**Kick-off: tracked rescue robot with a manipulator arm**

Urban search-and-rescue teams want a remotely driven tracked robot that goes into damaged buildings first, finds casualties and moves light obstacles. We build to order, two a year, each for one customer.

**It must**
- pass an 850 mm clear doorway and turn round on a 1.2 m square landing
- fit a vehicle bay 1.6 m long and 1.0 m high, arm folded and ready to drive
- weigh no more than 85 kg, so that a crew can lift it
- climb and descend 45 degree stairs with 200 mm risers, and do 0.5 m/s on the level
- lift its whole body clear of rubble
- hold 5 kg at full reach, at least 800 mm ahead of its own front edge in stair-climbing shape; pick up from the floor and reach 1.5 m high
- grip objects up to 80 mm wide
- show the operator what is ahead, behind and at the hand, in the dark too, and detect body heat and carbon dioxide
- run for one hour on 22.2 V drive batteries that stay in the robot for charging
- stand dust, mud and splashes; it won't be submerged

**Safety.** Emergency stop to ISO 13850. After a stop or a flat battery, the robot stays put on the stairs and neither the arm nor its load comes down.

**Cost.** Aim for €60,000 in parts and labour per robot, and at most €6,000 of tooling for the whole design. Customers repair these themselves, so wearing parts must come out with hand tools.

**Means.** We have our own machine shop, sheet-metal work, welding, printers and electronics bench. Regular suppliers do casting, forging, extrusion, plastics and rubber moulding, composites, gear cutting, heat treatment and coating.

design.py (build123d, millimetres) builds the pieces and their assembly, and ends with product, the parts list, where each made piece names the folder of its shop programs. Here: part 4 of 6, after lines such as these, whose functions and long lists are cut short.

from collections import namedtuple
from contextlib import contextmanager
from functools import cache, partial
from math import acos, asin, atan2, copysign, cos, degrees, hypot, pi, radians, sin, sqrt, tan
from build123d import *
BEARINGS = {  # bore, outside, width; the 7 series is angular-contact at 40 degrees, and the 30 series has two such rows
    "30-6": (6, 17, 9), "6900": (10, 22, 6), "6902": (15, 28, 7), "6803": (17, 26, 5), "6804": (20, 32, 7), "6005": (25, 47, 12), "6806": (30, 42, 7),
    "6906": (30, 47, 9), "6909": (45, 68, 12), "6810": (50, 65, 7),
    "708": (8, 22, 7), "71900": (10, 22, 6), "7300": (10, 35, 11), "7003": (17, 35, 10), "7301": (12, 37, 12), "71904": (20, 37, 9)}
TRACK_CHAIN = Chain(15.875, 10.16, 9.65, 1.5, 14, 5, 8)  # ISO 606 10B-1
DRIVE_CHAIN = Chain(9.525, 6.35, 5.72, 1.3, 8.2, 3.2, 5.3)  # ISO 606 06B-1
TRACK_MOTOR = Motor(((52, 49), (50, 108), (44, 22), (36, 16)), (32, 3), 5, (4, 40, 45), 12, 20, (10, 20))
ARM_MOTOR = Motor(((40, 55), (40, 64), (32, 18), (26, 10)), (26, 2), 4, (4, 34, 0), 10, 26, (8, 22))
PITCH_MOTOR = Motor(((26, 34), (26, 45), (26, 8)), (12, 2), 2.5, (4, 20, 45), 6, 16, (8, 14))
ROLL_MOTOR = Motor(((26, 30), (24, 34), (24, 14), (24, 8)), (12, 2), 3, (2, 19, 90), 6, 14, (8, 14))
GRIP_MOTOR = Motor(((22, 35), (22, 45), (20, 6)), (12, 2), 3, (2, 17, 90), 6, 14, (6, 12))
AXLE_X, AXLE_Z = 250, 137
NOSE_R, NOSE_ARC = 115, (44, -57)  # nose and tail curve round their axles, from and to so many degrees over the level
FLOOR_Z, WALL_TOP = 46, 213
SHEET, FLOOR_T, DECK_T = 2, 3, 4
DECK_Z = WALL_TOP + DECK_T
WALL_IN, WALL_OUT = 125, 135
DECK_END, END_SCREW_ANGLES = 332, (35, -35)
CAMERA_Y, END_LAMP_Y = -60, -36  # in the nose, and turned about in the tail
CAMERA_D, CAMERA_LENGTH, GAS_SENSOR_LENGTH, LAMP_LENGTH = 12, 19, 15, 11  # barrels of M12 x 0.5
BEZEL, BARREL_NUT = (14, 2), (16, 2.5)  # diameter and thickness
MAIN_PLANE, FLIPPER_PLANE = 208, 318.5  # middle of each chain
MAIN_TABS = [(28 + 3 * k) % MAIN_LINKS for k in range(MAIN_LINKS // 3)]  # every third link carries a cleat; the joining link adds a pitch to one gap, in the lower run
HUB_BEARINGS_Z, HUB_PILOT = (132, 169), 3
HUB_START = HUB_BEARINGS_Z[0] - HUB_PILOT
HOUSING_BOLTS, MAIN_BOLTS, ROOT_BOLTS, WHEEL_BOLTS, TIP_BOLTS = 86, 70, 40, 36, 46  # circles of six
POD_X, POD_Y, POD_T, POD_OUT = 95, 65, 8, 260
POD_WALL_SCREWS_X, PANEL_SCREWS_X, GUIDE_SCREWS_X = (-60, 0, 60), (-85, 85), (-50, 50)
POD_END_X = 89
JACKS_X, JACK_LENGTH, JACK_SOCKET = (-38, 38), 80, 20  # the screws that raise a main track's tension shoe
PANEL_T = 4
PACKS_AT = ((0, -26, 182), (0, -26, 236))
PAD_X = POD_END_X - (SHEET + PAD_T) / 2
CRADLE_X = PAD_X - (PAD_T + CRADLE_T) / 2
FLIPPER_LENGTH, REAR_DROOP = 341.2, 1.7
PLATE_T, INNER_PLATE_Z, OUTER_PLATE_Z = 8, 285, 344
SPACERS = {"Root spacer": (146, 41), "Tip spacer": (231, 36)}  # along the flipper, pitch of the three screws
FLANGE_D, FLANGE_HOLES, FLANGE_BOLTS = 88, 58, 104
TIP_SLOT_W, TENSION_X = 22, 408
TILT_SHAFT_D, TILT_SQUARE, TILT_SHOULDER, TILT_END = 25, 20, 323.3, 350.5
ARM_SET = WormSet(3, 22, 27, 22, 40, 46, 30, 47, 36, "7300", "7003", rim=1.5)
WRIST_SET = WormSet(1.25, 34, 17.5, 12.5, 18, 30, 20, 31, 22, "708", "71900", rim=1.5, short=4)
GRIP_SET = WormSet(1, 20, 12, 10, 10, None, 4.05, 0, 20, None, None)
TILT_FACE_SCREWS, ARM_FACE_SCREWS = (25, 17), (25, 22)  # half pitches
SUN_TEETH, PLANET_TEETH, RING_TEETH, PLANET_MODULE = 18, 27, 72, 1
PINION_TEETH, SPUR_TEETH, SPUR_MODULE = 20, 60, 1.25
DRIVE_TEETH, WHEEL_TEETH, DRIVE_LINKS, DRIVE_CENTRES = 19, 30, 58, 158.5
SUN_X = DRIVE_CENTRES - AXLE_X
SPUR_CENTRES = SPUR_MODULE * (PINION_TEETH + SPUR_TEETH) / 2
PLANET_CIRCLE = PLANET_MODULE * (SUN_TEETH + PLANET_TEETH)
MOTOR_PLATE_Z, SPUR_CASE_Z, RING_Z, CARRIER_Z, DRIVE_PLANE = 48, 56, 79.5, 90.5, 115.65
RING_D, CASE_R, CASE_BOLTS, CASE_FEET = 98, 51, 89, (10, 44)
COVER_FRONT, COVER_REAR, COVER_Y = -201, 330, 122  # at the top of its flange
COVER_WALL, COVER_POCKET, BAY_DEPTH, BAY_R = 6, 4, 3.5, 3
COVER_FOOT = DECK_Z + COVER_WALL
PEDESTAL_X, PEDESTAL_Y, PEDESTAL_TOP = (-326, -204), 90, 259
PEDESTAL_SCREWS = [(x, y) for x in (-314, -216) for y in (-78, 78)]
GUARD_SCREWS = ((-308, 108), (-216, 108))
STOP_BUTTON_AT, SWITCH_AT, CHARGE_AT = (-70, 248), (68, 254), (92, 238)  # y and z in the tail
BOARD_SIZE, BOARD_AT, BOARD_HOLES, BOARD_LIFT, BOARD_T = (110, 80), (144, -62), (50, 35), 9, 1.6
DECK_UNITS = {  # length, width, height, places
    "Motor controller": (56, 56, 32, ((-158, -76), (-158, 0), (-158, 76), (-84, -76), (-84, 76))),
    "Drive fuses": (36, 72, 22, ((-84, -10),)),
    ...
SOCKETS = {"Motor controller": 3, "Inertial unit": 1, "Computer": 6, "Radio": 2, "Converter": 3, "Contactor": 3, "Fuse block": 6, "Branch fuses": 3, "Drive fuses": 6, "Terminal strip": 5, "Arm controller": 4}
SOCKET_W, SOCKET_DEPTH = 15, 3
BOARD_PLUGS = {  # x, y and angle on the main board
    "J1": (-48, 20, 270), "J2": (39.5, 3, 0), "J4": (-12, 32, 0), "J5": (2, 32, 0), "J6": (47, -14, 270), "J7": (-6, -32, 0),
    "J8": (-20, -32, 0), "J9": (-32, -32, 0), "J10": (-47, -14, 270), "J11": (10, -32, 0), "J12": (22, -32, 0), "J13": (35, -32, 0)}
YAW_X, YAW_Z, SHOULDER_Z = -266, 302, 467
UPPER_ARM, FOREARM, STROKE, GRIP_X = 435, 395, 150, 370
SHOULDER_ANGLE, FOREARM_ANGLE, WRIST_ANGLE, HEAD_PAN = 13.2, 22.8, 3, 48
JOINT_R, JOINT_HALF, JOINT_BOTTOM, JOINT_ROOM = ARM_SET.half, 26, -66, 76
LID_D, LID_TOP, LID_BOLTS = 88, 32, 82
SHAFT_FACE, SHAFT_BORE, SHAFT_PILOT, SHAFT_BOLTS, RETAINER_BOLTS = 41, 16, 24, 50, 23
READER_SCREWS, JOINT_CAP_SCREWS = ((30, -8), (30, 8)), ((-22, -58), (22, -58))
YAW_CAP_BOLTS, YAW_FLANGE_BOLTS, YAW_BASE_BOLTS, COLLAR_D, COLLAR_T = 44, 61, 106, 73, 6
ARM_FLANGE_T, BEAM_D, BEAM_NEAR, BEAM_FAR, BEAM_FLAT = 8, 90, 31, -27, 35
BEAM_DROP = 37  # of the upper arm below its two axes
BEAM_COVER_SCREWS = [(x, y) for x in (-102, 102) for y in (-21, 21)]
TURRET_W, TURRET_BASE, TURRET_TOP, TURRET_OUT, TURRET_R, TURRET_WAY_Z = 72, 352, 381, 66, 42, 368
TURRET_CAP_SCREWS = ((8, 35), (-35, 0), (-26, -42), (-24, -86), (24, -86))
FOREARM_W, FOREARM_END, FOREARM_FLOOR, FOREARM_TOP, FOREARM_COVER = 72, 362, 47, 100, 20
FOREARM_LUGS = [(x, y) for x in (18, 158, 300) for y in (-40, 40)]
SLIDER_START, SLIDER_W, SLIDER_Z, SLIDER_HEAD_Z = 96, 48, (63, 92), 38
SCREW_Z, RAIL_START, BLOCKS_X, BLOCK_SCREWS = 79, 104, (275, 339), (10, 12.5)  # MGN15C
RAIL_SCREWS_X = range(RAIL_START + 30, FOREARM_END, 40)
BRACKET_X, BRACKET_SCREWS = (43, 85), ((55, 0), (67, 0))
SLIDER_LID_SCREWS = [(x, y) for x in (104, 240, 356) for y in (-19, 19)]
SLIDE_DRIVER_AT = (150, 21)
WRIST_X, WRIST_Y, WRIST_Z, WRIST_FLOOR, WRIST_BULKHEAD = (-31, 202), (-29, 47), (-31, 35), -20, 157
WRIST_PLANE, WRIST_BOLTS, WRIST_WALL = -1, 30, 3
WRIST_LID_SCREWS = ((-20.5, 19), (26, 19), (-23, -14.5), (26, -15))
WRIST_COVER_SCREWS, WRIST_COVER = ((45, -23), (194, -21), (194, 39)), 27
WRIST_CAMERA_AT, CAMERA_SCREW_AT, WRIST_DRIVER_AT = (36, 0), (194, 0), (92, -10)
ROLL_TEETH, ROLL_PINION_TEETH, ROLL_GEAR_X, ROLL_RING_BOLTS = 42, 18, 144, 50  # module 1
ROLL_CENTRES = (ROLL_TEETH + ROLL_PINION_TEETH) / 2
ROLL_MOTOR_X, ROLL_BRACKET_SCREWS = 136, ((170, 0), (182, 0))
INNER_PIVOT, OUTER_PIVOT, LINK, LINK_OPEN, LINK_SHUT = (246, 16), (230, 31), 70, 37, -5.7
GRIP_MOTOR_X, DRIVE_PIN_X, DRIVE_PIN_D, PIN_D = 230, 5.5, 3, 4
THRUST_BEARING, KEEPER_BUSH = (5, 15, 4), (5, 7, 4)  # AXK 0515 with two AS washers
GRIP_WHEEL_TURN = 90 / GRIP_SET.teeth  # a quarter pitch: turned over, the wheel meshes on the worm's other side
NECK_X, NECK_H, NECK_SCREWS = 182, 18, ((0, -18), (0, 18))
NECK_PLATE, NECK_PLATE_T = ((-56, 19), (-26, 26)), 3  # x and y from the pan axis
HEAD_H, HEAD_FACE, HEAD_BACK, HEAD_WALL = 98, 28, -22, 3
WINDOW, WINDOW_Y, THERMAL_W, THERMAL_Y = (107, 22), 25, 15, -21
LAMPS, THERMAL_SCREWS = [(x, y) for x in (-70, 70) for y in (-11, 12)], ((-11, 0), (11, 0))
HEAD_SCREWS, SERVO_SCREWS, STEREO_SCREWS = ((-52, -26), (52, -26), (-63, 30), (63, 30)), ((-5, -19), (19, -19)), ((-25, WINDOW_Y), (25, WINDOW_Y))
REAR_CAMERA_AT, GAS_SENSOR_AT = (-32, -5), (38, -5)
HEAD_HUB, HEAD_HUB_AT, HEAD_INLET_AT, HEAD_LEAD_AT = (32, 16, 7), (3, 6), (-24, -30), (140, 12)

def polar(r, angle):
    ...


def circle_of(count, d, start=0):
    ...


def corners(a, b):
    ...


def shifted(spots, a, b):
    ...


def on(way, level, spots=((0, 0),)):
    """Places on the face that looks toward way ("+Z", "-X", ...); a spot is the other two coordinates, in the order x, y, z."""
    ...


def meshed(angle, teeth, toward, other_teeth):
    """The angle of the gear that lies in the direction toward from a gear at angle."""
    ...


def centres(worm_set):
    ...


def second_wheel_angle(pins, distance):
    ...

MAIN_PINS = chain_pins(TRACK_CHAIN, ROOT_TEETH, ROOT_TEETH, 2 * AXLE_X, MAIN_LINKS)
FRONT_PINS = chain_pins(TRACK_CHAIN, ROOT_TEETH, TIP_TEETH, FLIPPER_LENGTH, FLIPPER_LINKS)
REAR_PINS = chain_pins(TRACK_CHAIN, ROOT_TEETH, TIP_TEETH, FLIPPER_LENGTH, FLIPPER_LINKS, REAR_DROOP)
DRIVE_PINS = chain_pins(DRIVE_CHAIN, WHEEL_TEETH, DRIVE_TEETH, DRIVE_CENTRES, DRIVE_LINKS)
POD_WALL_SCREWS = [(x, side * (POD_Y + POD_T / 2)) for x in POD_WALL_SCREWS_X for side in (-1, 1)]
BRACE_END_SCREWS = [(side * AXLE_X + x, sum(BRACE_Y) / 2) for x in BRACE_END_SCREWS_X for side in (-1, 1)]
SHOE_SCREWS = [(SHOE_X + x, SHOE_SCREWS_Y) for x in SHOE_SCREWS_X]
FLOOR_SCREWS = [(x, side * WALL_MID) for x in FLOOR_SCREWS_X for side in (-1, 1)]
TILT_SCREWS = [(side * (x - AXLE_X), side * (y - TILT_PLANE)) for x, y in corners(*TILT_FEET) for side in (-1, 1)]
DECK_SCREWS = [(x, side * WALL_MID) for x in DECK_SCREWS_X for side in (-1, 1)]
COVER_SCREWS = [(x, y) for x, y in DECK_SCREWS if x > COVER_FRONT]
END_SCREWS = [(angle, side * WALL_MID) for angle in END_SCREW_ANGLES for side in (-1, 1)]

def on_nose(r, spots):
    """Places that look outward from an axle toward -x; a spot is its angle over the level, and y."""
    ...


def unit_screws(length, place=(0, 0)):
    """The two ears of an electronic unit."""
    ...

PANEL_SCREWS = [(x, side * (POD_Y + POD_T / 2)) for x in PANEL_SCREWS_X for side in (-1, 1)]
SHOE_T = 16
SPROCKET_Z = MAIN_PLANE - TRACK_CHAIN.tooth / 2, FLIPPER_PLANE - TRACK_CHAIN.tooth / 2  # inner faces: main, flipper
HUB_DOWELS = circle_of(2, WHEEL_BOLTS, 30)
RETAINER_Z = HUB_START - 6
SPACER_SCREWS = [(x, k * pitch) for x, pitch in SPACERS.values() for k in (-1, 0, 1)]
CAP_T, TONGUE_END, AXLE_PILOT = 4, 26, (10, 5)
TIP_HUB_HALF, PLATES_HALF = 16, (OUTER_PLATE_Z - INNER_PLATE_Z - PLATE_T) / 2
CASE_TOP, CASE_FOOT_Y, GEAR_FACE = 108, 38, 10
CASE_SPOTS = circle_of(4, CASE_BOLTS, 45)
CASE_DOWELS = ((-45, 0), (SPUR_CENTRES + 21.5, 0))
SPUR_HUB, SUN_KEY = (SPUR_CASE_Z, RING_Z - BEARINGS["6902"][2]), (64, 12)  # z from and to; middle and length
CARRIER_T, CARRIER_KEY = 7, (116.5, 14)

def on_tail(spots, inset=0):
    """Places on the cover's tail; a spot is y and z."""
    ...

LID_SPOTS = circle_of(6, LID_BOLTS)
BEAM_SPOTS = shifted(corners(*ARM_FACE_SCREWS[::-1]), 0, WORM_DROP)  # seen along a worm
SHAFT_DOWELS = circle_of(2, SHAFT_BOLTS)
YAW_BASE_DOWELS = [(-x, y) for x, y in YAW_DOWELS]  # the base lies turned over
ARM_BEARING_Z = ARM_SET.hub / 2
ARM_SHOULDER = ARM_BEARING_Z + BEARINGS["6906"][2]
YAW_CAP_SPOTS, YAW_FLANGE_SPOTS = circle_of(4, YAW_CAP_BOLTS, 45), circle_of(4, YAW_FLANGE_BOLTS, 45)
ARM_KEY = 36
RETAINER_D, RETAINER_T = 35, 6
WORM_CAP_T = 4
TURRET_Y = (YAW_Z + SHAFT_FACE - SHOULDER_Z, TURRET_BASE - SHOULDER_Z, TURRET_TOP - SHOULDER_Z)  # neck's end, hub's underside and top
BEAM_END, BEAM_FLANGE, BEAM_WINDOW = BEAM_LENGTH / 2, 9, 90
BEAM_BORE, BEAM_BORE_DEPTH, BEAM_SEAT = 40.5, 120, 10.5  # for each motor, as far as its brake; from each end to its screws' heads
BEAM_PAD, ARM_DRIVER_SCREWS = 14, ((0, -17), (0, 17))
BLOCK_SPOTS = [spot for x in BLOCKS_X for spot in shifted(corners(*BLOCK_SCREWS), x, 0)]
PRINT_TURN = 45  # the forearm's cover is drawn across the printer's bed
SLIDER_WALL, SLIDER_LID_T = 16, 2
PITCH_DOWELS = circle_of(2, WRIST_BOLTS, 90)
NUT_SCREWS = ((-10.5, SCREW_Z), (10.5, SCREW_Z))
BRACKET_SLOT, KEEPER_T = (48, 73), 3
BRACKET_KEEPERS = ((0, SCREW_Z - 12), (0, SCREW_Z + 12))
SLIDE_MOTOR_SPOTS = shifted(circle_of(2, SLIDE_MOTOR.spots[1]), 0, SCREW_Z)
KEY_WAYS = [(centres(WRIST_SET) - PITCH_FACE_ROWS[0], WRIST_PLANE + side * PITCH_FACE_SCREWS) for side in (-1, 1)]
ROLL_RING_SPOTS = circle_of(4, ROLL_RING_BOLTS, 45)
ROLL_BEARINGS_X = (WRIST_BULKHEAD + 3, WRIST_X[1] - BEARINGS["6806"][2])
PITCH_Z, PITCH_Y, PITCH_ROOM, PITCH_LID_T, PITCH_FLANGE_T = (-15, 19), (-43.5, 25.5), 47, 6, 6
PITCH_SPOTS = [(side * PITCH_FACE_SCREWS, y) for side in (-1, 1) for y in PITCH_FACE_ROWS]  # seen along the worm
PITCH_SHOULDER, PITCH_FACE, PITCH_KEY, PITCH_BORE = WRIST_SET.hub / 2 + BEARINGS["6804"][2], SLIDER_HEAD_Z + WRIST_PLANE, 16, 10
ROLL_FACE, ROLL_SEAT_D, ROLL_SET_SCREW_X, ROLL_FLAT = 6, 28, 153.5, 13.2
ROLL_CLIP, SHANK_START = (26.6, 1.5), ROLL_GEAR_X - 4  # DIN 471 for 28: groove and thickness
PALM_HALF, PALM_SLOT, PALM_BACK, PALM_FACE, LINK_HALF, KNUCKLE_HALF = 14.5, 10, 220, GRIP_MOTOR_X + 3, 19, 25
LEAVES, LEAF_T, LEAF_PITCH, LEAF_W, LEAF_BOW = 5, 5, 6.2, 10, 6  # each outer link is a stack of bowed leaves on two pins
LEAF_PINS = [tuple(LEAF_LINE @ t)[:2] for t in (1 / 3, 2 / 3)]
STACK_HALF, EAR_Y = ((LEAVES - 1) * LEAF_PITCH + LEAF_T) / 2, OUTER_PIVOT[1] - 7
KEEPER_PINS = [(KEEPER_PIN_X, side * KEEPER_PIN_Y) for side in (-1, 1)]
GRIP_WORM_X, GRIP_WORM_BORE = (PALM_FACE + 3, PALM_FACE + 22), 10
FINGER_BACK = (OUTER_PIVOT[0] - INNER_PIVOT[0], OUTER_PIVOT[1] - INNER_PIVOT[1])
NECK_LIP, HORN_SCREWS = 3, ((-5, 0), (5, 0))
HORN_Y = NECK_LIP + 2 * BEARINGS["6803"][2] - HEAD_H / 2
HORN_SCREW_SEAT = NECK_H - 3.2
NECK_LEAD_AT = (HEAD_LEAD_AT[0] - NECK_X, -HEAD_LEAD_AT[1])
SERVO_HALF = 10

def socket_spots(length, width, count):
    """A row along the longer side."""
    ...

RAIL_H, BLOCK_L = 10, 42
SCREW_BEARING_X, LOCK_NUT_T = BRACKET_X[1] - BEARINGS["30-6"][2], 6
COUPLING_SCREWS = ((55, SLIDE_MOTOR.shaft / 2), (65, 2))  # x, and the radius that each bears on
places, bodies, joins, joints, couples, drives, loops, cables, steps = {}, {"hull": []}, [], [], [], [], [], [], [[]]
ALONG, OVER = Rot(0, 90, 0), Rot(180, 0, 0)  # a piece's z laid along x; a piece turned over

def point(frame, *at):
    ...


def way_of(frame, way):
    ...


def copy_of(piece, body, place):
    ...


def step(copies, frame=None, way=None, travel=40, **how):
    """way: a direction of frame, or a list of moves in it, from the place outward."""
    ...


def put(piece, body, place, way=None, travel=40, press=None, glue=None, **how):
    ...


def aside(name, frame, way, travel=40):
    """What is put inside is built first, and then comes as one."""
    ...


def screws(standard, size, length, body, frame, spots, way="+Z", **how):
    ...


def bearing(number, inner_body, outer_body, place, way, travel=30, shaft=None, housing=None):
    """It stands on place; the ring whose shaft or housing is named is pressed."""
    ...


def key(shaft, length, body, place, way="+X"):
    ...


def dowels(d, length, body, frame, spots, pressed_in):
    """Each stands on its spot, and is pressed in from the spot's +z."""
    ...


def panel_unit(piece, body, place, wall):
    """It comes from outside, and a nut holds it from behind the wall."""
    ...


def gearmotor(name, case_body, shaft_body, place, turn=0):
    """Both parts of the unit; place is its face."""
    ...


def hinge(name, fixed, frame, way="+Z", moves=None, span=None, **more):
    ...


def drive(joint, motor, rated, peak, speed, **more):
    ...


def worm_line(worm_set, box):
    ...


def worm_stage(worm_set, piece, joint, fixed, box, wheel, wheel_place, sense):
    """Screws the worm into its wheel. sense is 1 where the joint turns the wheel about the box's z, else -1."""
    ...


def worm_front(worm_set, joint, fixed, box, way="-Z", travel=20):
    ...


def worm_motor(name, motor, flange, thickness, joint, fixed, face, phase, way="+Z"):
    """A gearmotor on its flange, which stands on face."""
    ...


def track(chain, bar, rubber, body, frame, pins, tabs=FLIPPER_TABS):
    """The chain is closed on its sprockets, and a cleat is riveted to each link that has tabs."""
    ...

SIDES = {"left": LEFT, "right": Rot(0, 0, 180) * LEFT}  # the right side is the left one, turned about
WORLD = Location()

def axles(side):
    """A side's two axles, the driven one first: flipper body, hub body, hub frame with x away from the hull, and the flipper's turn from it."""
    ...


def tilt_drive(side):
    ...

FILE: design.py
def track_gearbox(side):
    """Gearhead 4.3, spur pair 3, planetary stage 5; with the chain's 30 : 19 that is 102 in all."""
    box = SIDES[side] * Pos(SUN_X, 0, 0)
    carrier_angle = second_wheel_angle(DRIVE_PINS, DRIVE_CENTRES)
    arm, carrier, sun, pinion = box * Rot(0, 0, carrier_angle), f"{side} carrier", f"{side} sun", f"{side} pinion"
    planet_angle = lambda at: at * (1 - RING_TEETH / PLANET_TEETH)
    sun_angle = meshed(planet_angle(carrier_angle), PLANET_TEETH, carrier_angle + 180, SUN_TEETH)
    pinion_angle = meshed(sun_angle, SPUR_TEETH, 0, PINION_TEETH)
    sun_place, motor_line = box * Rot(0, 0, sun_angle), box * Pos(SPUR_CENTRES, 0, 0)
    planets = [(f"{side} planet {k + 1}", box * Pos(*polar(PLANET_CIRCLE / 2, at), RING_Z + 0.5) * Rot(0, 0, planet_angle(at)))
               for k, at in enumerate(carrier_angle + 120 * k for k in range(3))]
    with aside(side + " track gearbox", box, "-Z", 80):
        case = put("Gear case", "hull", box)
        bearing("6804", carrier, "hull", box * Pos(0, 0, CASE_TOP - 2 - BEARINGS["6804"][2]), "-Z", housing=case)
        with aside(carrier, box, "-Z", 60):
            shaft = put("Carrier", carrier, arm)
            for _, place in planets:
                put("Dowel pin 8x16", carrier, place * Pos(0, 0, 1.5), "-Z", 20, press=shaft)
        key(17, CARRIER_KEY[1], carrier, arm * Pos(0, 0, CARRIER_KEY[0]), [(3.2, 0, 0), (0, 0, 30)])
        sprocket = put("Drive sprocket", carrier, arm, "+Z")
        ring, wheels = put("Ring gear", "hull", box, "-Z"), []
        for body, place in planets:
            with aside(body, box, "-Z", 20):
                wheels.append(put("Planet", body, place))
                put("Planet bush", body, place, "+Z", 20, press=wheels[-1])
        with aside(sun, box, "-Z", 30):
            case = put("Spur case", "hull", box)
            bearing("6902", sun, "hull", box * Pos(0, 0, SPUR_HUB[1]), "+Z", housing=case)
            sun_shaft = put("Sun shaft", sun, sun_place, "+Z", 50)
            key(12, SUN_KEY[1], sun, sun_place * Pos(0, 0, SUN_KEY[0]), [(6, 0, 0), (0, 0, -30)])
            spur = put("Spur wheel", sun, sun_place, "-Z")
            dowels(4, 12, "hull", box, on("-Z", SPUR_CASE_Z + 6, CASE_DOWELS), case)
        with aside(pinion, box, "-Z", 30):
            plate = put("Motor plate", "hull", box)
            bearing("6900", sun, "hull", box * Pos(0, 0, SPUR_CASE_Z - BEARINGS["6900"][2]), "+Z", housing=plate)
            motor = gearmotor("Track gearmotor", "hull", pinion, motor_line * Pos(0, 0, MOTOR_PLATE_Z), pinion_angle)
            screws("ISO10642", 5, 16, "hull", motor_line, on("+Z", SPUR_CASE_Z, circle_of(*TRACK_MOTOR.spots)))
            small = put("Motor pinion", pinion, motor_line * Pos(0, 0, SPUR_CASE_Z + 1.5) * Rot(0, 0, pinion_angle), "+Z", 20, glue=motor[1])
        screws("ISO4762", 4, 50, "hull", box, on("-Z", MOTOR_PLATE_Z, CASE_SPOTS))
    screws("ISO10642", 4, 20, "hull", box, on("+Z", WALL_OUT, corners(*CASE_FEET)))
    for body, frame in ((carrier, box * Pos(0, 0, CASE_TOP)), (sun, box * Pos(0, 0, RING_Z)), (pinion, motor_line * Pos(0, 0, MOTOR_PLATE_Z))):
        hinge(body, "hull", frame)
    for (body, place), wheel in zip(planets, wheels):
        hinge(body, carrier, place)
        couples.append({"follows": body, "drive": carrier, "ratio": -RING_TEETH / PLANET_TEETH, "between": [wheel, ring], "planet": True})
    couples.append({"follows": sun, "drive": carrier, "ratio": 1 + RING_TEETH / SUN_TEETH, "between": [sun_shaft, wheels[0]], "planet": True})
    couples.append({"follows": pinion, "drive": sun, "ratio": -SPUR_TEETH / PINION_TEETH, "between": [small, spur]})
    drive(f"{side} track", motor, 32, 90, 335, brake=True)  # 0.405 N m x 102 x 0.78, and 30 A at the peak; 0.64 m/s. On 45 degrees the brake holds 0.4 N m of its 1
    return sprocket


def battery_pod(side):
    frame = SIDES[side]
    floor, roof = (frame * Rot(0, 0, turn) * Pos(0, -POD_Y, 0) * Rot(90, 0, 0) for turn in (0, 180))
    with aside(side + " pod floor", frame, "+Z", 140):
        put("Pod plate", "hull", floor)
        put("Chain guide", "hull", frame * Rot(0, 0, 180) * Pos(0, 0, MAIN_PLANE), "+Y")
        screws("ISO4762", 4, 20, "hull", floor, on("-Z", 0, [(x, MAIN_PLANE) for x in GUIDE_SCREWS_X]))
    with aside(side + " pod roof", frame, "+Z", 140):
        put("Pod roof", "hull", roof)
        for spot in [(x, MAIN_PLANE) for x in JACKS_X]:
            head = roof * on("-Z", POD_T + JACK_SOCKET - JACK_LENGTH, [spot])[0]
            with aside(f"{side} jack {spot[0]}", head, "+Z", 40):
                put("Jack screw", "hull", head)
                put("Jack nut", "hull", roof * on("-Z", 0, [spot])[0], "-Z", 35)
        put("Tension shoe", "hull", frame * Pos(0, 0, MAIN_PLANE), "+Y")
    screws("ISO4762", 4, 20, "hull", frame, on("-Z", WALL_IN, POD_WALL_SCREWS))
    for x in (-POD_END_X, POD_END_X):
        put("Pod end", "hull", frame * Pos(x, 0, 0) * Rot(0, -90, 0), "+X", 140)
    for x in (-PAD_X, PAD_X):
        put("Pack pad", "hull", frame * Pos(x, 0, 0) * Rot(0, -90, 0), "+X", 140)
    with aside(side + " packs", frame, "+Z", 140):
        cradles = [put("Pack cradle", "hull", frame * Pos(-CRADLE_X, 0, 0) * Rot(0, -90, 0))]
        packs = [put(name, "hull", frame * Pos(*at), "+X", 80) for name, at in zip(("Drive pack", "Logic pack"), PACKS_AT)]
        cradles.append(put("Pack cradle", "hull", frame * Pos(CRADLE_X, 0, 0) * Rot(0, -90, 0), "-Z", 60))
        joins.extend([cradle, pack, "press"] for cradle in cradles for pack in packs)
    put("Pod panel", "hull", frame * Pos(0, 0, POD_OUT), "+Z")
    screws("ISO10642", 4, 12, "hull", frame, on("+Z", POD_OUT + PANEL_T, PANEL_SCREWS))


def side_frame(side):
    """A side wall with its hubs, gearbox and pod slides over the tilt shafts. It gives the main sprockets."""
    frame, sprockets = SIDES[side], []
    with aside(side + " side", frame, "+Z", 280):
        wall = put("Side wall", "hull", frame)
        for (_, hub, axle, _), driven in zip(axles(side), (True, False)):
            with aside(hub + " bearings", axle, "+Z"):
                housing = put("Hub housing", "hull", axle)
                bearing("6909", hub, "hull", axle * Pos(0, 0, HUB_BEARINGS_Z[1]), "-Z", 60)
                put("Hub spacer", "hull", axle, "-Z", 50)
                put("Inner spacer", hub, axle, "-Z", 50)
                bearing("6909", hub, "hull", axle * Pos(0, 0, HUB_BEARINGS_Z[0]), "-Z")
            screws("ISO4762", 5, 16, "hull", axle, on("+Z", WALL_OUT + 6, circle_of(6, HOUSING_BOLTS)))
            with aside(hub, axle, "+Z", 70):
                tube = put("Hub", hub, axle)
                put("Tilt bush", hub, axle, "+Z", press=tube)
                put("Inner bush", hub, axle * Pos(0, 0, HUB_START), "-Z", press=tube)
                if driven:
                    dowels(5, 16, hub, axle, on("-Z", HUB_START + 8, HUB_DOWELS), tube)
                sprockets.append(put("Main sprocket", hub, axle * Pos(0, 0, SPROCKET_Z[0]), "+Z", 130))
                screws("ISO4762", 6, 16, hub, axle, on("+Z", SPROCKET_Z[0] + TRACK_CHAIN.tooth, circle_of(6, MAIN_BOLTS)))
            if driven:
                wheel = put("Chain wheel", hub, axle, "-Z")
                screws("ISO4762", 5, 30, hub, axle, on("-Z", DRIVE_PLANE - DRIVE_CHAIN.tooth / 2, circle_of(6, WHEEL_BOLTS)))
            else:
                put("Hub retainer", hub, axle, "-Z")
                screws("ISO4762", 5, 16, hub, axle, on("-Z", RETAINER_Z, circle_of(6, WHEEL_BOLTS)))
            hinge(hub, "hull", axle * Pos(0, 0, HUB_BEARINGS_Z[1]))
        bearing("6902", f"{side} carrier", "hull", frame * Pos(SUN_X, 0, WALL_IN), "-Z", housing=wall)
        small = track_gearbox(side)
        chain = put("Drive chain", "hull", frame * Pos(-AXLE_X, 0, DRIVE_PLANE), in_place="wound")
        couples.append({"follows": f"{side} carrier", "drive": f"{side} track", "between": [small, wheel], "belt": chain})
        put("Drive shoe", "hull", frame, "-Y", 20)
        heads = on("-Z", WALL_IN - SHOE_T, SHOE_SCREWS)
        step([copy_of("Shoe washer", "hull", frame * head) for head in heads], frame, "-Z")
        screws("ISO4762", 5, 25, "hull", frame, [head * Pos(0, 0, 1.2) for head in heads])
        battery_pod(side)
    screws("ISO10642", 4, 20, "hull", frame, on("+Z", WALL_OUT, BRACE_END_SCREWS))
    return sprockets


def flipper(side, body, hub, axle, droop):
    frame, tip = axle * Rot(0, 0, droop), f"{side} {body.split()[0]} tip"
    pins, plates = REAR_PINS if droop else FRONT_PINS, (frame * Pos(0, 0, INNER_PLATE_Z + PLATE_T) * OVER, frame * Pos(0, 0, OUTER_PLATE_Z))
    chain_place = frame * Pos(0, 0, FLIPPER_PLANE) * (OVER if droop > 0 else WORLD)
    tip_axle = frame * Pos(FLIPPER_LENGTH, 0, FLIPPER_PLANE)
    wheel = tip_axle * Rot(0, 0, second_wheel_angle(pins, FLIPPER_LENGTH) * (-1 if droop > 0 else 1))

    def tip_cap(plate):
        put("Tip cap", body, plate * Pos(FLIPPER_LENGTH, 0, 0), "+Z")
        screws("ISO4762", 4, 50, body, plate, on("+X", TENSION_X, [(0, PLATE_T / 2)]))

    def plate_screws(plate):
        screws("ISO10642", 5, 20, body, plate, on("+Z", PLATE_T, SPACER_SCREWS))
        screws("ISO10642", 5, 16, body, plate, on("+Z", PLATE_T + CAP_T, [(FLIPPER_LENGTH, 0)]))

    with aside(tip + " inner plate", frame, "+Z", 80):
        plate = put("Inner plate", body, plates[0])
        bearing("6810", hub, body, frame * Pos(0, 0, INNER_PLATE_Z), "-Z", housing=plate)
        tip_cap(plates[0])
        for name, (x, _) in SPACERS.items():
            put(name, body, frame * Pos(x, 0, FLIPPER_PLANE) * ALONG, "-X")
        with aside(tip, frame, "+Z"):
            tube = put("Tip hub", tip, wheel)
            bearing("6902", body, tip, wheel * Pos(0, 0, -TIP_HUB_HALF), "-Z", housing=tube)
            put("Tip axle", body, tip_axle, "+Z", 60)
            bearing("6902", body, tip, wheel * Pos(0, 0, TIP_HUB_HALF - BEARINGS["6902"][2]), "+Z", housing=tube)
            for end in (tip_axle, tip_axle * OVER):
                put("Tip sleeve", body, end, "+Z")
            small = put("Tip sprocket", tip, wheel * Pos(0, 0, -TRACK_CHAIN.tooth / 2), "+Z")
            screws("ISO4762", 4, 16, tip, wheel, on("+Z", TRACK_CHAIN.tooth / 2, circle_of(6, TIP_BOLTS)))
        plate_screws(plates[0])
    large = put("Root sprocket", hub, axle * Pos(0, 0, SPROCKET_Z[1]) * Rot(0, 0, 180), "+Z", 50)
    screws("ISO4762", 5, 20, hub, axle, on("+Z", SPROCKET_Z[1] + TRACK_CHAIN.tooth, circle_of(6, ROOT_BOLTS)))
    with aside(tip + " outer plate", frame, "+Z"):
        put("Outer plate", body, plates[1])
        put("Pivot flange", body, frame, "-Z")
        screws("ISO10642", 5, 14, body, plates[1], on("+Z", PLATE_T, circle_of(6, FLANGE_BOLTS, 30)))
        tip_cap(plates[1])
    plate_screws(plates[1])
    put("End washer", body, frame * Pos(0, 0, TILT_END + 0.5), "+Z")
    screws("ISO10642", 6, 16, body, frame, on("+Z", TILT_END + 5))
    chain = track("Rear flipper chain" if droop else "Front flipper chain", "Flipper cleat bar", "Flipper cleat", body, chain_place, pins)
    hinge(tip, body, tip_axle)
    couples.append({"follows": tip, "drive": hub, "between": [small, large], "belt": chain})  # tilting the flipper turns its tip sprocket too

def chassis():
    put("Floor", "hull", Pos(0, 0, FLOOR_Z))
    for side in SIDES:
        tilt_drive(side)
    screws("ISO7380", 5, 12, "hull", WORLD, on("-Z", FLOOR_Z - FLOOR_T, TILT_SCREWS))
    sprockets = {side: side_frame(side) for side in SIDES}
    screws("ISO7380", 4, 10, "hull", WORLD, on("-Z", FLOOR_Z - FLOOR_T, FLOOR_SCREWS))
    for turn in (0, 180):
        end = Rot(0, 0, turn) * Pos(-AXLE_X, 0, AXLE_Z)
        with aside(f"end {turn}", end, "-X", 80):
            put("End plate", "hull", end)
            for piece, y in (("Camera", CAMERA_Y), ("Lamp", END_LAMP_Y)):
                panel_unit(piece, "hull", end * on_nose(NOSE_R + SHEET, [(0, y)])[0], NOSE_R + SHEET - sqrt(NOSE_R ** 2 - (BARREL_NUT[0] / 2) ** 2))
        for angle in END_SCREW_ANGLES:
            screws("ISO7380", 4, 10, "hull", end, on_nose(NOSE_R + SHEET, [spot for spot in END_SCREWS if spot[0] == angle]))
    for side, frame in SIDES.items():
        chain = track("Main chain", "Main cleat bar", "Main cleat", "hull", frame * Pos(-AXLE_X, 0, MAIN_PLANE), MAIN_PINS, MAIN_TABS)
        couples.append({"follows": f"{side} idler", "drive": f"{side} track", "between": sprockets[side][::-1], "belt": chain})
        for axle in axles(side):
            flipper(side, *axle)


# The arm's frames. From the turret's to the pivot's, z points to the near side.
YAW_BOX = Pos(YAW_X, 0, YAW_Z)
TURRET = Pos(YAW_X, 0, SHOULDER_Z) * Rot(90, 0, 0)
UPPER = TURRET * Rot(0, 0, SHOULDER_ANGLE)
BEAM = UPPER * Pos(UPPER_ARM / 2, -BEAM_DROP, 0)
FORE = UPPER * Pos(UPPER_ARM, 0, 0) * Rot(0, 0, 180 - FOREARM_ANGLE - SHOULDER_ANGLE)
PIVOT = FORE * Pos(FOREARM, 0, 0)
WRIST = PIVOT * Rot(0, 0, FOREARM_ANGLE + WRIST_ANGLE) * OVER
PALM = WRIST * Rot(-90, 0, 0)
NECK = WRIST * Pos(NECK_X, WRIST_Y[1], 0) * Rot(-90, 0, 0)
HEAD = WRIST * Pos(NECK_X, WRIST_Y[1] + NECK_H + HEAD_H / 2, 0) * Rot(0, 90 + HEAD_PAN, 0)


def arm_joint(joint, housing, far_lid, box, shaft, box_body, shaft_body, sense, far_dowels=()):
    """Builds one worm joint on its hollow shaft, whose flange lies toward the shaft's +z. It gives the worm's phase."""
    near = box if Vector(way_of(box, "+Z")).dot(Vector(way_of(shaft, "+Z"))) > 0 else box * Rot(0, 180, 0)
    far, end = near * Rot(0, 180, 0), shaft * OVER * Pos(0, 0, ARM_SHOULDER)

    def lid(piece, frame, name, way, travel, pins=()):
        with aside(f"{joint} {name} lid", shaft, way, travel):
            bearing_seat = put(piece, box_body, frame)
            bearing("6906", shaft_body, box_body, frame * Pos(0, 0, ARM_BEARING_Z), "-Z", housing=bearing_seat)
            dowels(5, 16, box_body, frame, on("-Z", LID_TOP, pins), bearing_seat)

    dowels(6, 12, shaft_body, shaft, on("+Z", SHAFT_FACE - 6.5, SHAFT_DOWELS), put("Joint shaft", shaft_body, shaft))
    lid("Joint lid", near, "near", "-Z", 80)
    for turn in (0, 180):
        key(ARM_SET.bore, ARM_KEY, shaft_body, shaft * Rot(0, 0, turn))
    wheel = put("Joint wheel", shaft_body, shaft, "-Z", 60)
    put(housing, box_body, box, "-Z" if near is box else "+Z", 70)
    lid(far_lid, far, "far", "-Z", 30, far_dowels)
    for frame in (near, far):
        screws("ISO4762", 3, 12, box_body, frame, on("+Z", LID_TOP, LID_SPOTS))
    with aside(joint + " retainer", end, "+Z", 20):
        retainer = put("Shaft retainer", shaft_body, end)
        put("Encoder ring", shaft_body, end * Pos(0, 0, RETAINER_T - 2.5), "+Z", 10, glue=retainer)
        put("Cable bush", shaft_body, end, "+Z", 10, glue=retainer)
    screws("ISO4762", 3, 12, shaft_body, end, on("+Z", RETAINER_T, circle_of(3, RETAINER_BOLTS, 60)))
    put("Encoder reader", box_body, far * Pos(0, 0, LID_TOP), "+Z", 20)
    screws("ISO4762", 3, 10, box_body, far, on("+Z", LID_TOP + 6, READER_SCREWS))
    phase = worm_stage(ARM_SET, "Joint worm", joint, box_body, box, wheel, shaft, sense)
    worm_front(ARM_SET, joint, box_body, box)
    return phase


def arm_motor(joint, body, flange, face, phase):
    """The worm does not lock itself: without power the motor's brake holds the joint. The top speed is reached with less than the rated torque."""
    drive(joint, worm_motor("Arm gearmotor", ARM_MOTOR, flange, ARM_FLANGE_T, joint, body, face, phase), 146, 175, 90, brake=True)


def deck():
    top, line = Pos(0, 0, DECK_Z), worm_line(ARM_SET, YAW_BOX)
    with aside("deck", WORLD, "+Z", 100):
        plate = put("Deck", "hull", top)
        with aside("pedestal", WORLD, "+Z"):
            phase = arm_joint("yaw", "Yaw housing", "Yaw base", YAW_BOX, YAW_BOX * Rot(0, 0, 30), "hull", "turret", 1, YAW_BASE_DOWELS)
            cap, collar = line * Pos(0, 0, -JOINT_R) * Rot(0, 180, 0), line * Pos(0, 0, JOINT_R)
            put("Yaw worm cap", "hull", cap, "+Z")
            screws("ISO7380", 3, 10, "hull", cap, on("+Z", WORM_CAP_T, YAW_CAP_SPOTS))
            put("Yaw collar", "hull", collar, "+Z")
            screws("ISO10642", 3, 12, "hull", collar, on("+Z", COLLAR_T, YAW_CAP_SPOTS))
            arm_motor("yaw", "hull", "Yaw motor flange", collar * Pos(0, 0, COLLAR_T), phase)
            screws("ISO7380", 4, 12, "hull", collar, on("+Z", COLLAR_T + ARM_FLANGE_T, YAW_FLANGE_SPOTS))
            put("Pedestal", "hull", WORLD, "-Z")
            screws("ISO4762", 5, 14, "hull", WORLD, on("-Z", PEDESTAL_TOP - 8, shifted(circle_of(6, YAW_BASE_BOLTS, 30), YAW_X, 0)))
        screws("ISO4762", 6, 16, "hull", top, on("-Z", -DECK_T, PEDESTAL_SCREWS))
        put("Cable guard", "hull", WORLD, "+Z")
        screws("ISO4762", 4, 12, "hull", top, on("-Z", -DECK_T, GUARD_SCREWS))
        for name, (length, _, _, spots) in DECK_UNITS.items():
            for spot in spots:
                put(name, "hull", top * Pos(*spot), [(0, 0, 8), (0, 0, 12)])
            screws("ISO4762", 3, 6, "hull", top, on("+Z", 2, [screw for spot in spots for screw in unit_screws(length, spot)]))
        holes = shifted(corners(*BOARD_HOLES), *BOARD_AT)
        step([copy_of("Board spacer", "hull", top * Pos(*spot)) for spot in holes], top, "+Z")
        put("Main board", "hull", top * Pos(*BOARD_AT, BOARD_LIFT), "+Z")
        screws("ISO4762", 3, 14, "hull", top, on("+Z", BOARD_LIFT + BOARD_T, holes))
    screws("ISO7380", 4, 12, "hull", top, on("+Z", 0, [(x, y) for x, y in DECK_SCREWS if x < COVER_FRONT]))
    put("Motor seal", "hull", Plane((COVER_FRONT - 1.2, -centres(ARM_SET), DECK_Z), x_dir=(0, 1, 0), z_dir=(1, 0, 0)).location, "+Z", 3, glue=plate)
    with aside("deck cover", WORLD, "+Z", 170):
        cover = put("Deck cover", "hull", WORLD)
        put("Vent filter", "hull", on_tail([(0, 0)], COVER_WALL)[0], "-Z", glue=cover)
        for piece, place in zip(("Stop button", "Main switch", "Charge socket"), on_tail((STOP_BUTTON_AT, SWITCH_AT, CHARGE_AT))):
            put(piece, "hull", place, "+Z")
            put("Ring nut", "hull", place * Pos(0, 0, -COVER_WALL - 4), "-Z", 30)
    screws("ISO7380", 4, 20, "hull", WORLD, on("+Z", COVER_FOOT, COVER_SCREWS))
    hinge("yaw", "hull", YAW_BOX, moves="turret", span=[-170, 170])


def upper_arm():
    elbow_box = UPPER * Pos(UPPER_ARM, 0, 0) * Rot(0, 180, 0)

    def joint(name, box, shaft, shaft_body):
        line = worm_line(ARM_SET, box)
        phase = arm_joint(name, "Joint housing", "Joint lid", box, shaft, "upper arm", shaft_body, -1)
        cap = line * Pos(0, 0, -JOINT_R) * Rot(0, 180, 0)
        put("Joint worm cap", "upper arm", cap, "+Z")
        screws("ISO7380", 4, 10, "upper arm", cap, on("+Z", WORM_CAP_T, BEAM_SPOTS))
        arm_motor(name, "upper arm", "Arm motor flange", line * Pos(0, 0, JOINT_R), phase)

    put("Turret", "turret", TURRET, "+Y")
    screws("ISO10642", 5, 45, "turret", TURRET, on("+Y", TURRET_Y[2], circle_of(6, SHAFT_BOLTS)))
    with aside("upper arm", UPPER, "-Z", 100):
        put("Upper arm", "upper arm", BEAM)
        for name, way, box, shaft, shaft_body in (("shoulder", "-X", UPPER, TURRET * Rot(0, 0, 30), "turret"), ("elbow", "+X", elbow_box, FORE, "forearm")):
            with aside(name, BEAM, way, 150):
                joint(name, box, shaft, shaft_body)
        for way, side in (("+X", -1), ("-X", 1)):  # the dowels hold each joint in line while a ball-ended key, laid in the flutes, drives these
            for out in (-1, 1):
                heads = on(way, side * (BEAM_END - BEAM_SEAT), [(y, z) for y, z in corners(*ARM_FACE_SCREWS) if z * out > 0])
                step([copy_of("Cap screw M4x25", "upper arm", BEAM * head) for head in heads], BEAM, [(-side * 25.5, 0, 0), (0, 0, out * 30)])
        put("Arm controller", "upper arm", BEAM * Pos(0, 0, BEAM_PAD) * OVER * Rot(0, 0, 90), "+Z", 50)
        screws("ISO4762", 3, 8, "upper arm", BEAM, on("-Z", BEAM_PAD - 2, ARM_DRIVER_SCREWS))
        cover = BEAM * Pos(0, 0, BEAM_FAR) * OVER
        put("Upper arm cover", "upper arm", cover, "+Z")
        screws("ISO4762", 3, 12, "upper arm", cover, on("+Z", 6, BEAM_COVER_SCREWS))
        for piece, x in (("Shoulder cap", 0), ("Elbow cap", UPPER_ARM)):
            cap = UPPER * Pos(x, 0, -JOINT_HALF) * Rot(0, 180, 0)
            put(piece, "upper arm", cap, "+Z")
            screws("ISO4762", 3, 16, "upper arm", cap, on("+Z", 10, JOINT_CAP_SCREWS))
    screws("ISO4762", 5, 20, "turret", TURRET, on("+Z", TURRET_OUT - 12, circle_of(6, SHAFT_BOLTS)))
    put("Turret cap", "turret", TURRET * Pos(0, 0, TURRET_OUT), "+Z")
    screws("ISO4762", 3, 14, "turret", TURRET, on("+Z", TURRET_OUT + 7, TURRET_CAP_SCREWS))
    hinge("shoulder", "turret", UPPER, moves="upper arm", span=[-5, 172], after={"elbow": -140})  # the controller unfolds the arm before it leans it out over the nose; no catch does
    hinge("elbow", "upper arm", FORE, moves="forearm", span=[-164, 14])


def forearm():
    line = FORE * Pos(0, 0, SCREW_Z) * ALONG
    put("Forearm", "forearm", FORE, "+Z")
    screws("ISO4762", 5, 12, "forearm", FORE, on("+Z", FOREARM_FLOOR, circle_of(6, SHAFT_BOLTS, 30)))
    put("Slide controller", "forearm", FORE * Pos(*SLIDE_DRIVER_AT, FOREARM_FLOOR), "+Z", 60)
    screws("ISO4762", 3, 8, "forearm", FORE, on("+Z", FOREARM_FLOOR + 2, unit_screws(32, SLIDE_DRIVER_AT)))
    with aside("slider", FORE, "+Z", 70):
        put("Slider", "slider", FORE)
        unit = [copy_of("Ball screw", "slide screw", line), copy_of("Ball nut", "slider", line * Pos(0, 0, SLIDER_START))]
        step(unit, line, "-Z", 190)
        screws("ISO4762", 3, 10, "slider", FORE, on("-X", SLIDER_START - 4, NUT_SCREWS))
        blocks = [copy_of("Rail block", "forearm", FORE * Pos(x, 0, 0)) for x in BLOCKS_X]
        step([copy_of("Rail", "slider", FORE), *blocks], FORE, "-Z")
        heads = on("-Z", SLIDER_Z[0] - RAIL_H + 5, [(x, 0) for x in RAIL_SCREWS_X])
        screws("ISO4762", 3, 10, "slider", FORE, heads[:3])
        screws("ISO4762", 3, 10, "slider", FORE, heads[3:], aside={block: way_of(FORE, (-130, 0, 0)) for block in blocks})
        with aside("slide drive", FORE, "-X"):
            put("Slide bracket", "forearm", FORE)
            bearing("30-6", "slide screw", "forearm", line * Pos(0, 0, SCREW_BEARING_X), "+Z")
            put("Lock nut", "slide screw", line * Pos(0, 0, SCREW_BEARING_X - LOCK_NUT_T), [(0, 0, -4), (-40, 0, 0)])  # a spanner holds it while the ball screw is turned in
            put("Coupling", "slide screw", line, [(0, 0, -1), (-40, 0, 0)])
            motor = gearmotor("Slide motor", "forearm", "slide screw", line * Pos(0, 0, BRACKET_X[0]))
            screws("ISO4762", 3, 10, "forearm", FORE, on("+X", BRACKET_SLOT[0], SLIDE_MOTOR_SPOTS))
            put("Bearing keeper", "forearm", line * Pos(0, 0, BRACKET_X[1]), "+Z")
            screws("ISO10642", 3, 8, "forearm", FORE, on("+X", BRACKET_X[1] + KEEPER_T, BRACKET_KEEPERS))
        for x, radius in COUPLING_SCREWS:
            screws("ISO4026", 3, 4, "slide screw", line, on("-X", -radius - 4, [(0, x)]))
        put("Slider lid", "slider", FORE * Pos(0, 0, SLIDER_Z[1]), "+Z")
        screws("ISO7380", 3, 8, "slider", FORE, on("+Z", SLIDER_Z[1] + SLIDER_LID_T, SLIDER_LID_SCREWS))
    screws("ISO10642", 3, 10, "forearm", FORE, on("-Z", SHAFT_FACE, BLOCK_SPOTS))
    screws("ISO10642", 4, 14, "forearm", FORE, on("-Z", SHAFT_FACE, BRACKET_SCREWS))
    put("Forearm cover", "forearm", FORE * Pos(0, 0, FOREARM_TOP) * Rot(0, 0, -PRINT_TURN), "+Z")
    screws("ISO4762", 3, 12, "forearm", FORE, on("+Z", FOREARM_TOP + 4, FOREARM_LUGS))
    joints.append({"name": "slide", "type": "slide", "on": "forearm", "moves": "slider", "at": point(FORE, BLOCKS_X[1], 0, SLIDER_Z[0]), "axis": way_of(FORE, "+X"), "range": [0, STROKE]})
    hinge("slide screw", "forearm", line * Pos(0, 0, BRACKET_X[1]))
    couples.append({"follows": "slide screw", "drive": "slide", "ratio": -360 / 2, "between": unit, "unit": True})
    drive("slide", motor, 170, 300, 150, brake=True)  # 0.06 N m on a lead of 2 mm, x 0.9


def pitch_drive():
    box, shaft = WRIST * Pos(0, 0, WRIST_PLANE) * OVER, PIVOT * Pos(0, 0, -WRIST_PLANE)
    end, line = shaft * OVER * Pos(0, 0, PITCH_SHOULDER), worm_line(WRIST_SET, box)
    with aside("pitch shaft", shaft, "+Z", 70):
        dowels(4, 12, "slider", shaft, on("+Z", PITCH_FACE - 5.5, PITCH_DOWELS), put("Pitch shaft", "slider", shaft))
    with aside("pitch housing", box, "-Z", 70):
        housing = put("Pitch housing", "wrist", box)
        bearing("6804", "slider", "wrist", box * Pos(0, 0, WRIST_SET.hub / 2), "-Z", 40, housing=housing)
        worm_front(WRIST_SET, "pitch", "wrist", box, "+Z", 60)
    key(WRIST_SET.bore, PITCH_KEY, "slider", shaft, [(3.6, 0, 0), (0, 0, -60)])
    wheel = put("Pitch wheel", "slider", shaft, "-Z", 60)
    with aside("pitch lid", box, "-Z", 40):
        lid = put("Pitch lid", "wrist", box * Rot(0, 180, 0))
        bearing("6804", "slider", "wrist", box * OVER * Pos(0, 0, WRIST_SET.hub / 2), "-Z", housing=lid)
    screws("ISO4762", 3, 45, "wrist", box, on("-Z", PITCH_Z[0] - PITCH_LID_T, WRIST_LID_SCREWS))
    retainer = put("Pitch retainer", "slider", end, "+Z")
    put("Small cable bush", "slider", end, "+Z", 10, glue=retainer)
    screws("ISO4762", 2.5, 8, "slider", end, on("+Z", 4, circle_of(3, 15, 60)))
    phase = worm_stage(WRIST_SET, "Pitch worm", "pitch", "wrist", box, wheel, shaft, -1)
    face = line * Pos(0, 0, WRIST_SET.half)
    motor = worm_motor("Pitch gearmotor", PITCH_MOTOR, "Pitch motor flange", PITCH_FLANGE_T, "pitch", "wrist", face, phase, [(0, 0, 11), (60, 0, 0)])
    heads = on("+Z", PITCH_FLANGE_T, PITCH_SPOTS)
    step([copy_of("Cap screw M3x12", "wrist", face * head) for head in heads], face, [(0, 0, 102), (70, 0, 0)])
    hinge("pitch", "slider", PIVOT, moves="wrist", span=[-125, 74], after={"elbow": -40})  # the controller opens the elbow before it lowers the wrist; no catch does
    drive("pitch", motor, 25, 45, 40)  # the worm locks itself


def roll_drive():
    line, motor_line = WRIST * ALONG, WRIST * Pos(0, 0, ROLL_CENTRES) * ALONG
    turn = meshed(0, ROLL_TEETH, 180, ROLL_PINION_TEETH)
    bearing("6806", "palm", "wrist", line * Pos(0, 0, ROLL_BEARINGS_X[0]), "+Z", 50)
    put("Roll spacer", "wrist", line, "+Z")
    bearing("6806", "palm", "wrist", line * Pos(0, 0, ROLL_BEARINGS_X[1]), "+Z")
    put("Roll ring", "wrist", line * Pos(0, 0, WRIST_X[1]), "+Z")
    screws("ISO7380", 3, 8, "wrist", line, on("+Z", WRIST_X[1] + 3, ROLL_RING_SPOTS))
    gear = put("Roll gear", "palm", line, [(0, 0, -4), (-70, 0, 0)])
    with aside("gripper", line, "+Z", 70):
        gripper()
    joins.append([put("Circlip", "palm", line * Pos(0, 0, ROLL_GEAR_X - ROLL_CLIP[1]), [(0, 0, -6), (-70, 0, 0)]), "Gripper body-1", "snap"])
    screws("ISO4026", 4, 5, "palm", line, on("-X", -ROLL_FLAT - 5, [(0, ROLL_SET_SCREW_X)]))
    with aside("roll motor", WRIST, "+Z"):
        put("Roll bracket", "wrist", WRIST)
        motor = gearmotor("Roll gearmotor", "wrist", "roll pinion", motor_line * Pos(0, 0, ROLL_MOTOR_X), turn)
        screws("ISO4762", 3, 10, "wrist", motor_line, on("+Z", ROLL_MOTOR_X + 4, circle_of(*ROLL_MOTOR.spots)))
        pinion = put("Roll pinion", "roll pinion", motor_line * Pos(0, 0, ROLL_GEAR_X) * Rot(0, 0, turn), [(0, 0, 7), (40, 0, 0)], glue=motor[1])
    screws("ISO4762", 3, 18, "wrist", WRIST, on("+Z", WRIST_Z[1] + 11, ROLL_BRACKET_SCREWS))
    hinge("roll", "wrist", line * Pos(0, 0, WRIST_X[1]), moves="palm", span=[-180, 180])
    hinge("roll pinion", "wrist", motor_line * Pos(0, 0, ROLL_MOTOR_X))
    couples.append({"follows": "roll pinion", "drive": "roll", "ratio": -ROLL_TEETH / ROLL_PINION_TEETH, "between": [pinion, gear]})
    drive("roll", motor, 4, 8, 120)  # 0.025 N m x 103 x 0.7 x 2.33 x 0.95; the motor's brake holds 24 N m


def gripper():
    """One worm turns a wheel on each inner link; the outer links keep the fingers parallel."""
    line, phase = PALM * Pos(INNER_PIVOT[0], 0, 0) * ALONG, 90 - (LINK_OPEN + GRIP_WHEEL_TURN + 90) * GRIP_SET.teeth
    body = put("Gripper body", "palm", PALM)
    face = PALM * Pos(GRIP_MOTOR_X, 0, 0) * ALONG
    motor = [copy_of("Grip gearmotor", "palm", face), copy_of("Grip gearmotor shaft", "grip worm", face * Rot(0, 0, phase))]
    step(motor, face, "-Z", 120)
    screws("ISO7380", GRIP_MOTOR.screw, 8, "palm", face, on("+Z", PALM_FACE - GRIP_MOTOR_X, circle_of(*GRIP_MOTOR.spots)))
    screw = put("Grip worm", "grip worm", line * Rot(0, 0, phase), "+Z", glue=motor[1])
    put("Thrust bearing", "palm", PALM * Pos(GRIP_WORM_X[1], 0, 0) * ALONG, "+Z", 25)
    with aside("worm keeper", line, "+Z", 25):
        keeper = put("Worm keeper", "palm", PALM)
        put("Keeper bush", "palm", PALM * Pos(GRIP_WORM_X[1] + THRUST_BEARING[2], 0, 0) * ALONG, "-Z", 10, press=keeper)
    for spot in KEEPER_PINS:
        joins.append([put("Dowel pin 3x28", "palm", PALM * Pos(*spot, -14), "+Z", press=body), keeper, "press"])
    hinge("grip worm", "palm", line)
    for joint, frame in (("grip", PALM), ("second grip", PALM * OVER)):
        inner, outer = (frame * Pos(*pivot) * Rot(0, 0, LINK_OPEN) for pivot in (INNER_PIVOT, OUTER_PIVOT))
        knuckle = inner * Pos(LINK, 0, 0) * Rot(0, 0, -LINK_OPEN)
        with aside(joint + " link", frame, "+Y", 50):
            link = put("Inner link", joint, inner)
            wheel = put("Grip wheel", joint, inner * (WORLD if joint == "grip" else OVER) * Rot(0, 0, GRIP_WHEEL_TURN), "-X")
            put("Dowel pin 3x18", joint, inner * Pos(DRIVE_PIN_X, 0, -9), "+Z", press=link)
        put("Dowel pin 4x28", "palm", inner * Pos(0, 0, -14), "+Z", press=body)
        with aside(joint + " stay", outer, "+Y"):
            leaves = [put("Link leaf", joint + " stay", outer * Pos(0, 0, -STACK_HALF))]
            pins = [put("Dowel pin 3x28", joint + " stay", outer * Pos(*spot, -14), "+Z", press=leaves[0]) for spot in LEAF_PINS]
            leaves += [put("Link leaf", joint + " stay", outer * Pos(0, 0, k * LEAF_PITCH - STACK_HALF), "+Z") for k in range(1, LEAVES)]
            joins.extend([pin, leaf, "press"] for pin in pins for leaf in leaves[1:])
        put("Dowel pin 4x35", "palm", outer * Pos(0, 0, -17.5), "+Z", press=body)
        finger = put("Finger", joint + " finger", knuckle, "+X", 70)
        for spot in ((0, 0), FINGER_BACK):
            put("Dowel pin 4x50", joint + " finger", knuckle * Pos(*spot, -25), "+Z", 60, press=finger)
        hinge(joint, "palm", inner, span=[LINK_SHUT - LINK_OPEN, 0] if joint == "grip" else None)
        hinge(joint + " stay", "palm", outer)
        hinge(joint + " finger", joint, knuckle)
        loops.append({"between": [joint + " finger", joint + " stay"], "at": point(knuckle, *FINGER_BACK, 0), "axis": way_of(knuckle, "+Z")})
        couples.append({"follows": "grip worm", "drive": joint, "ratio": -GRIP_SET.teeth, "between": [screw, wheel]} if joint == "grip" else
                       {"follows": joint, "drive": "grip worm", "ratio": -1 / GRIP_SET.teeth, "between": [wheel, screw]})
    drive("grip", motor, 15, 30, 23)  # both fingers: 0.022 N m x 128 x 0.6 x 20 x 0.45; 107 N a finger, and the worm locks on 214 N


def head():
    plate = put("Neck plate", "wrist", NECK, "+Z")
    put("Small cable bush", "wrist", NECK * Pos(*NECK_LEAD_AT), "+Z", 10, glue=plate)
    with aside("neck", NECK, "+Z"):
        put("Neck", "wrist", NECK)
        for k in (0, 1):
            bearing("6803", "wrist", "head", NECK * Pos(0, 0, NECK_H + NECK_LIP + k * BEARINGS["6803"][2]), "+Z")
        servo = [copy_of("Pan servo", "head", HEAD), copy_of("Pan servo horn", "wrist", NECK * Pos(0, 0, NECK_H + HEAD_H / 2 + HORN_Y))]
        step(servo, NECK, "+Z")
        screws("ISO4762", 2.5, 20, "wrist", NECK, on("-Z", HORN_SCREW_SEAT, HORN_SCREWS))
    screws("ISO7380", 3, 12, "wrist", NECK, on("+Z", NECK_PLATE_T + 3, NECK_SCREWS))
    with aside("head back", HEAD, "-Z"):
        back = put("Head back", "head", HEAD)
        for piece, spot in (("Camera", REAR_CAMERA_AT), ("Gas sensor", GAS_SENSOR_AT)):
            panel_unit(piece, "head", HEAD * on("-Z", HEAD_BACK, [spot])[0], HEAD_WALL)
        put("Head hub", "head", HEAD * Pos(*HEAD_HUB_AT, HEAD_BACK + HEAD_WALL), "+Z", glue=back)
        put("Stereo camera", "head", HEAD, "+Z")
        screws("ISO4762", 3, 10, "head", HEAD, on("-Z", HEAD_FACE - 26, STEREO_SCREWS))
    screws("ISO4762", 3, 10, "head", HEAD, on("-Z", -SERVO_HALF - 4, SERVO_SCREWS))
    with aside("head front", HEAD, "+Z"):
        put("Head front", "head", HEAD)
        for spot in LAMPS:
            panel_unit("Lamp", "head", HEAD * Pos(*spot, HEAD_FACE - 1), 3)
        put("Thermal camera", "head", HEAD * Pos(0, THERMAL_Y, HEAD_FACE - 4), "-Z")
        step([copy_of("Small tapping screw", "head", HEAD * spot) for spot in on("-Z", HEAD_FACE - 6.5, shifted(THERMAL_SCREWS, 0, THERMAL_Y))], HEAD, "-Z", 10)
    step([copy_of("Tapping screw", "head", HEAD * spot) for spot in on("-Z", -4, HEAD_SCREWS)], HEAD, "-Z")
    hinge("pan", "wrist", NECK, moves="head", span=[-150 - HEAD_PAN, 150 - HEAD_PAN])
    drive("pan", servo, 0.3, 0.9, 270)

def wrist():
    with aside("wrist", PIVOT, "-Z", 60):
        housing = put("Wrist housing", "wrist", WRIST)
        put("Wrist controller", "wrist", WRIST * Pos(*WRIST_DRIVER_AT, WRIST_FLOOR), "+Z", 60)
        screws("ISO4762", 3, 6, "wrist", WRIST, on("+Z", WRIST_FLOOR + 2, unit_screws(48, WRIST_DRIVER_AT)))
        pitch_drive()
        roll_drive()
        put("Wrist camera", "wrist", WRIST * on("+X", WRIST_X[1] - BEZEL[1], [WRIST_CAMERA_AT])[0], "+Z")
        screws("ISO4026", 3, 4, "wrist", WRIST, on("+Y", WRIST_CAMERA_AT[0] + CAMERA_D / 2 + 4, [CAMERA_SCREW_AT]))
        for place in on("-X", WRIST_X[1], KEY_WAYS):
            put("Blanking plug", "wrist", WRIST * place, "-Z", 10, press=housing)
        put("Wrist cover", "wrist", WRIST * Pos(0, 0, WRIST_Z[1]), "+Z")
        screws("ISO4762", 3, 12, "wrist", WRIST, on("+Z", WRIST_Z[1] + 6, WRIST_COVER_SCREWS))
    screws("ISO4762", 4, 14, "slider", PIVOT, on("+Z", SLIDER_HEAD_Z + 8, circle_of(4, WRIST_BOLTS, 45)))
    put("Pivot cap", "slider", PIVOT * Pos(0, 0, SLIDER_Z[1]), "+Z", press="Slider-1")
    head()


def copies(name, piece):
    return [place * piece for place in places[name]]


# ---------------------------------------------------------------- cables
# Each ends in keyed plugs and is laid before the cover over it goes on. The arm's harness is threaded through its shafts with its crimped contacts in a sleeve,
# and these then latch into the plugs' housings, from which an extractor frees them again. Plugs and cable ties aren't drawn, and the order has no steps for cables
BEND = 3.2  # diameters
SUPPLY, SIGNAL, MOTOR = "red rubber", "blue rubber", "black rubber"


def via(body, frame, *spots):
    return [(body, Vector(point(frame, *spot))) for spot in spots]


in_hull, in_turret, in_beam, in_forearm, in_wrist, in_head = (partial(via, *body) for body in (
    ("hull", WORLD), ("turret", TURRET), ("upper arm", BEAM), ("forearm", FORE), ("wrist", WRIST), ("head", HEAD)))


def cable(d, way, finish=MOTOR):
    """way: bodies and points, from end to end. Each corner is rounded."""
    runs = [(b - a).normalized() for (_, a), (_, b) in zip(way, way[1:])]
    marks = [(*way[0], runs[0])]
    for (body, corner), before, after in zip(way[1:], runs, runs[1:]):
        reach = BEND * d * tan(radians(before.get_angle(after)) / 2)
        marks += [(body, corner - before * reach, before), (body, corner + after * reach, after)]
    marks.append((*way[-1], runs[-1]))
    marks = [mark for mark, following in zip(marks, marks[1:]) if (following[1] - mark[1]).length > 1] + marks[-1:]
    cables.append({"d": d, "finish": finish, "through": [[body, [round(v, 2) for v in at], [round(v, 3) for v in run]] for body, at, run in marks]})


def socket(unit, k, side=0, copy=0):
    """The floor of a deck unit's socket."""
    length, width, height, spots = DECK_UNITS[unit]
    return (*shifted(socket_spots(length, width, SOCKETS[unit]), spots[copy][0], spots[copy][1] + side)[k], DECK_Z + height - SOCKET_DEPTH)


def plug(reference):
    """On the main board."""
    return (*shifted([BOARD_PLUGS[reference][:2]], *BOARD_AT)[0], DECK_Z + BOARD_LIFT + BOARD_T + 1)


def down_to(end, z):
    return in_hull((*end[:2], z), end)


def link(d, start, end, z, *spots, finish=MOTOR):
    """Up from one socket, along at the height z, and down into another."""
    cable(d, down_to(start, z)[::-1] + in_hull(*((*spot, z) for spot in spots)) + down_to(end, z), finish)


ARM_MOTOR_LEADS = (  # three phases, and brake with encoder: diameter, place from the motor's back, radius there, place in the socket
    (3, -4, 19.9, -6, MOTOR), (3, -8, 19.9, -3, MOTOR), (3, -12, 19.9, 0, MOTOR), (2.5, 9, 15.8, 3, SIGNAL))
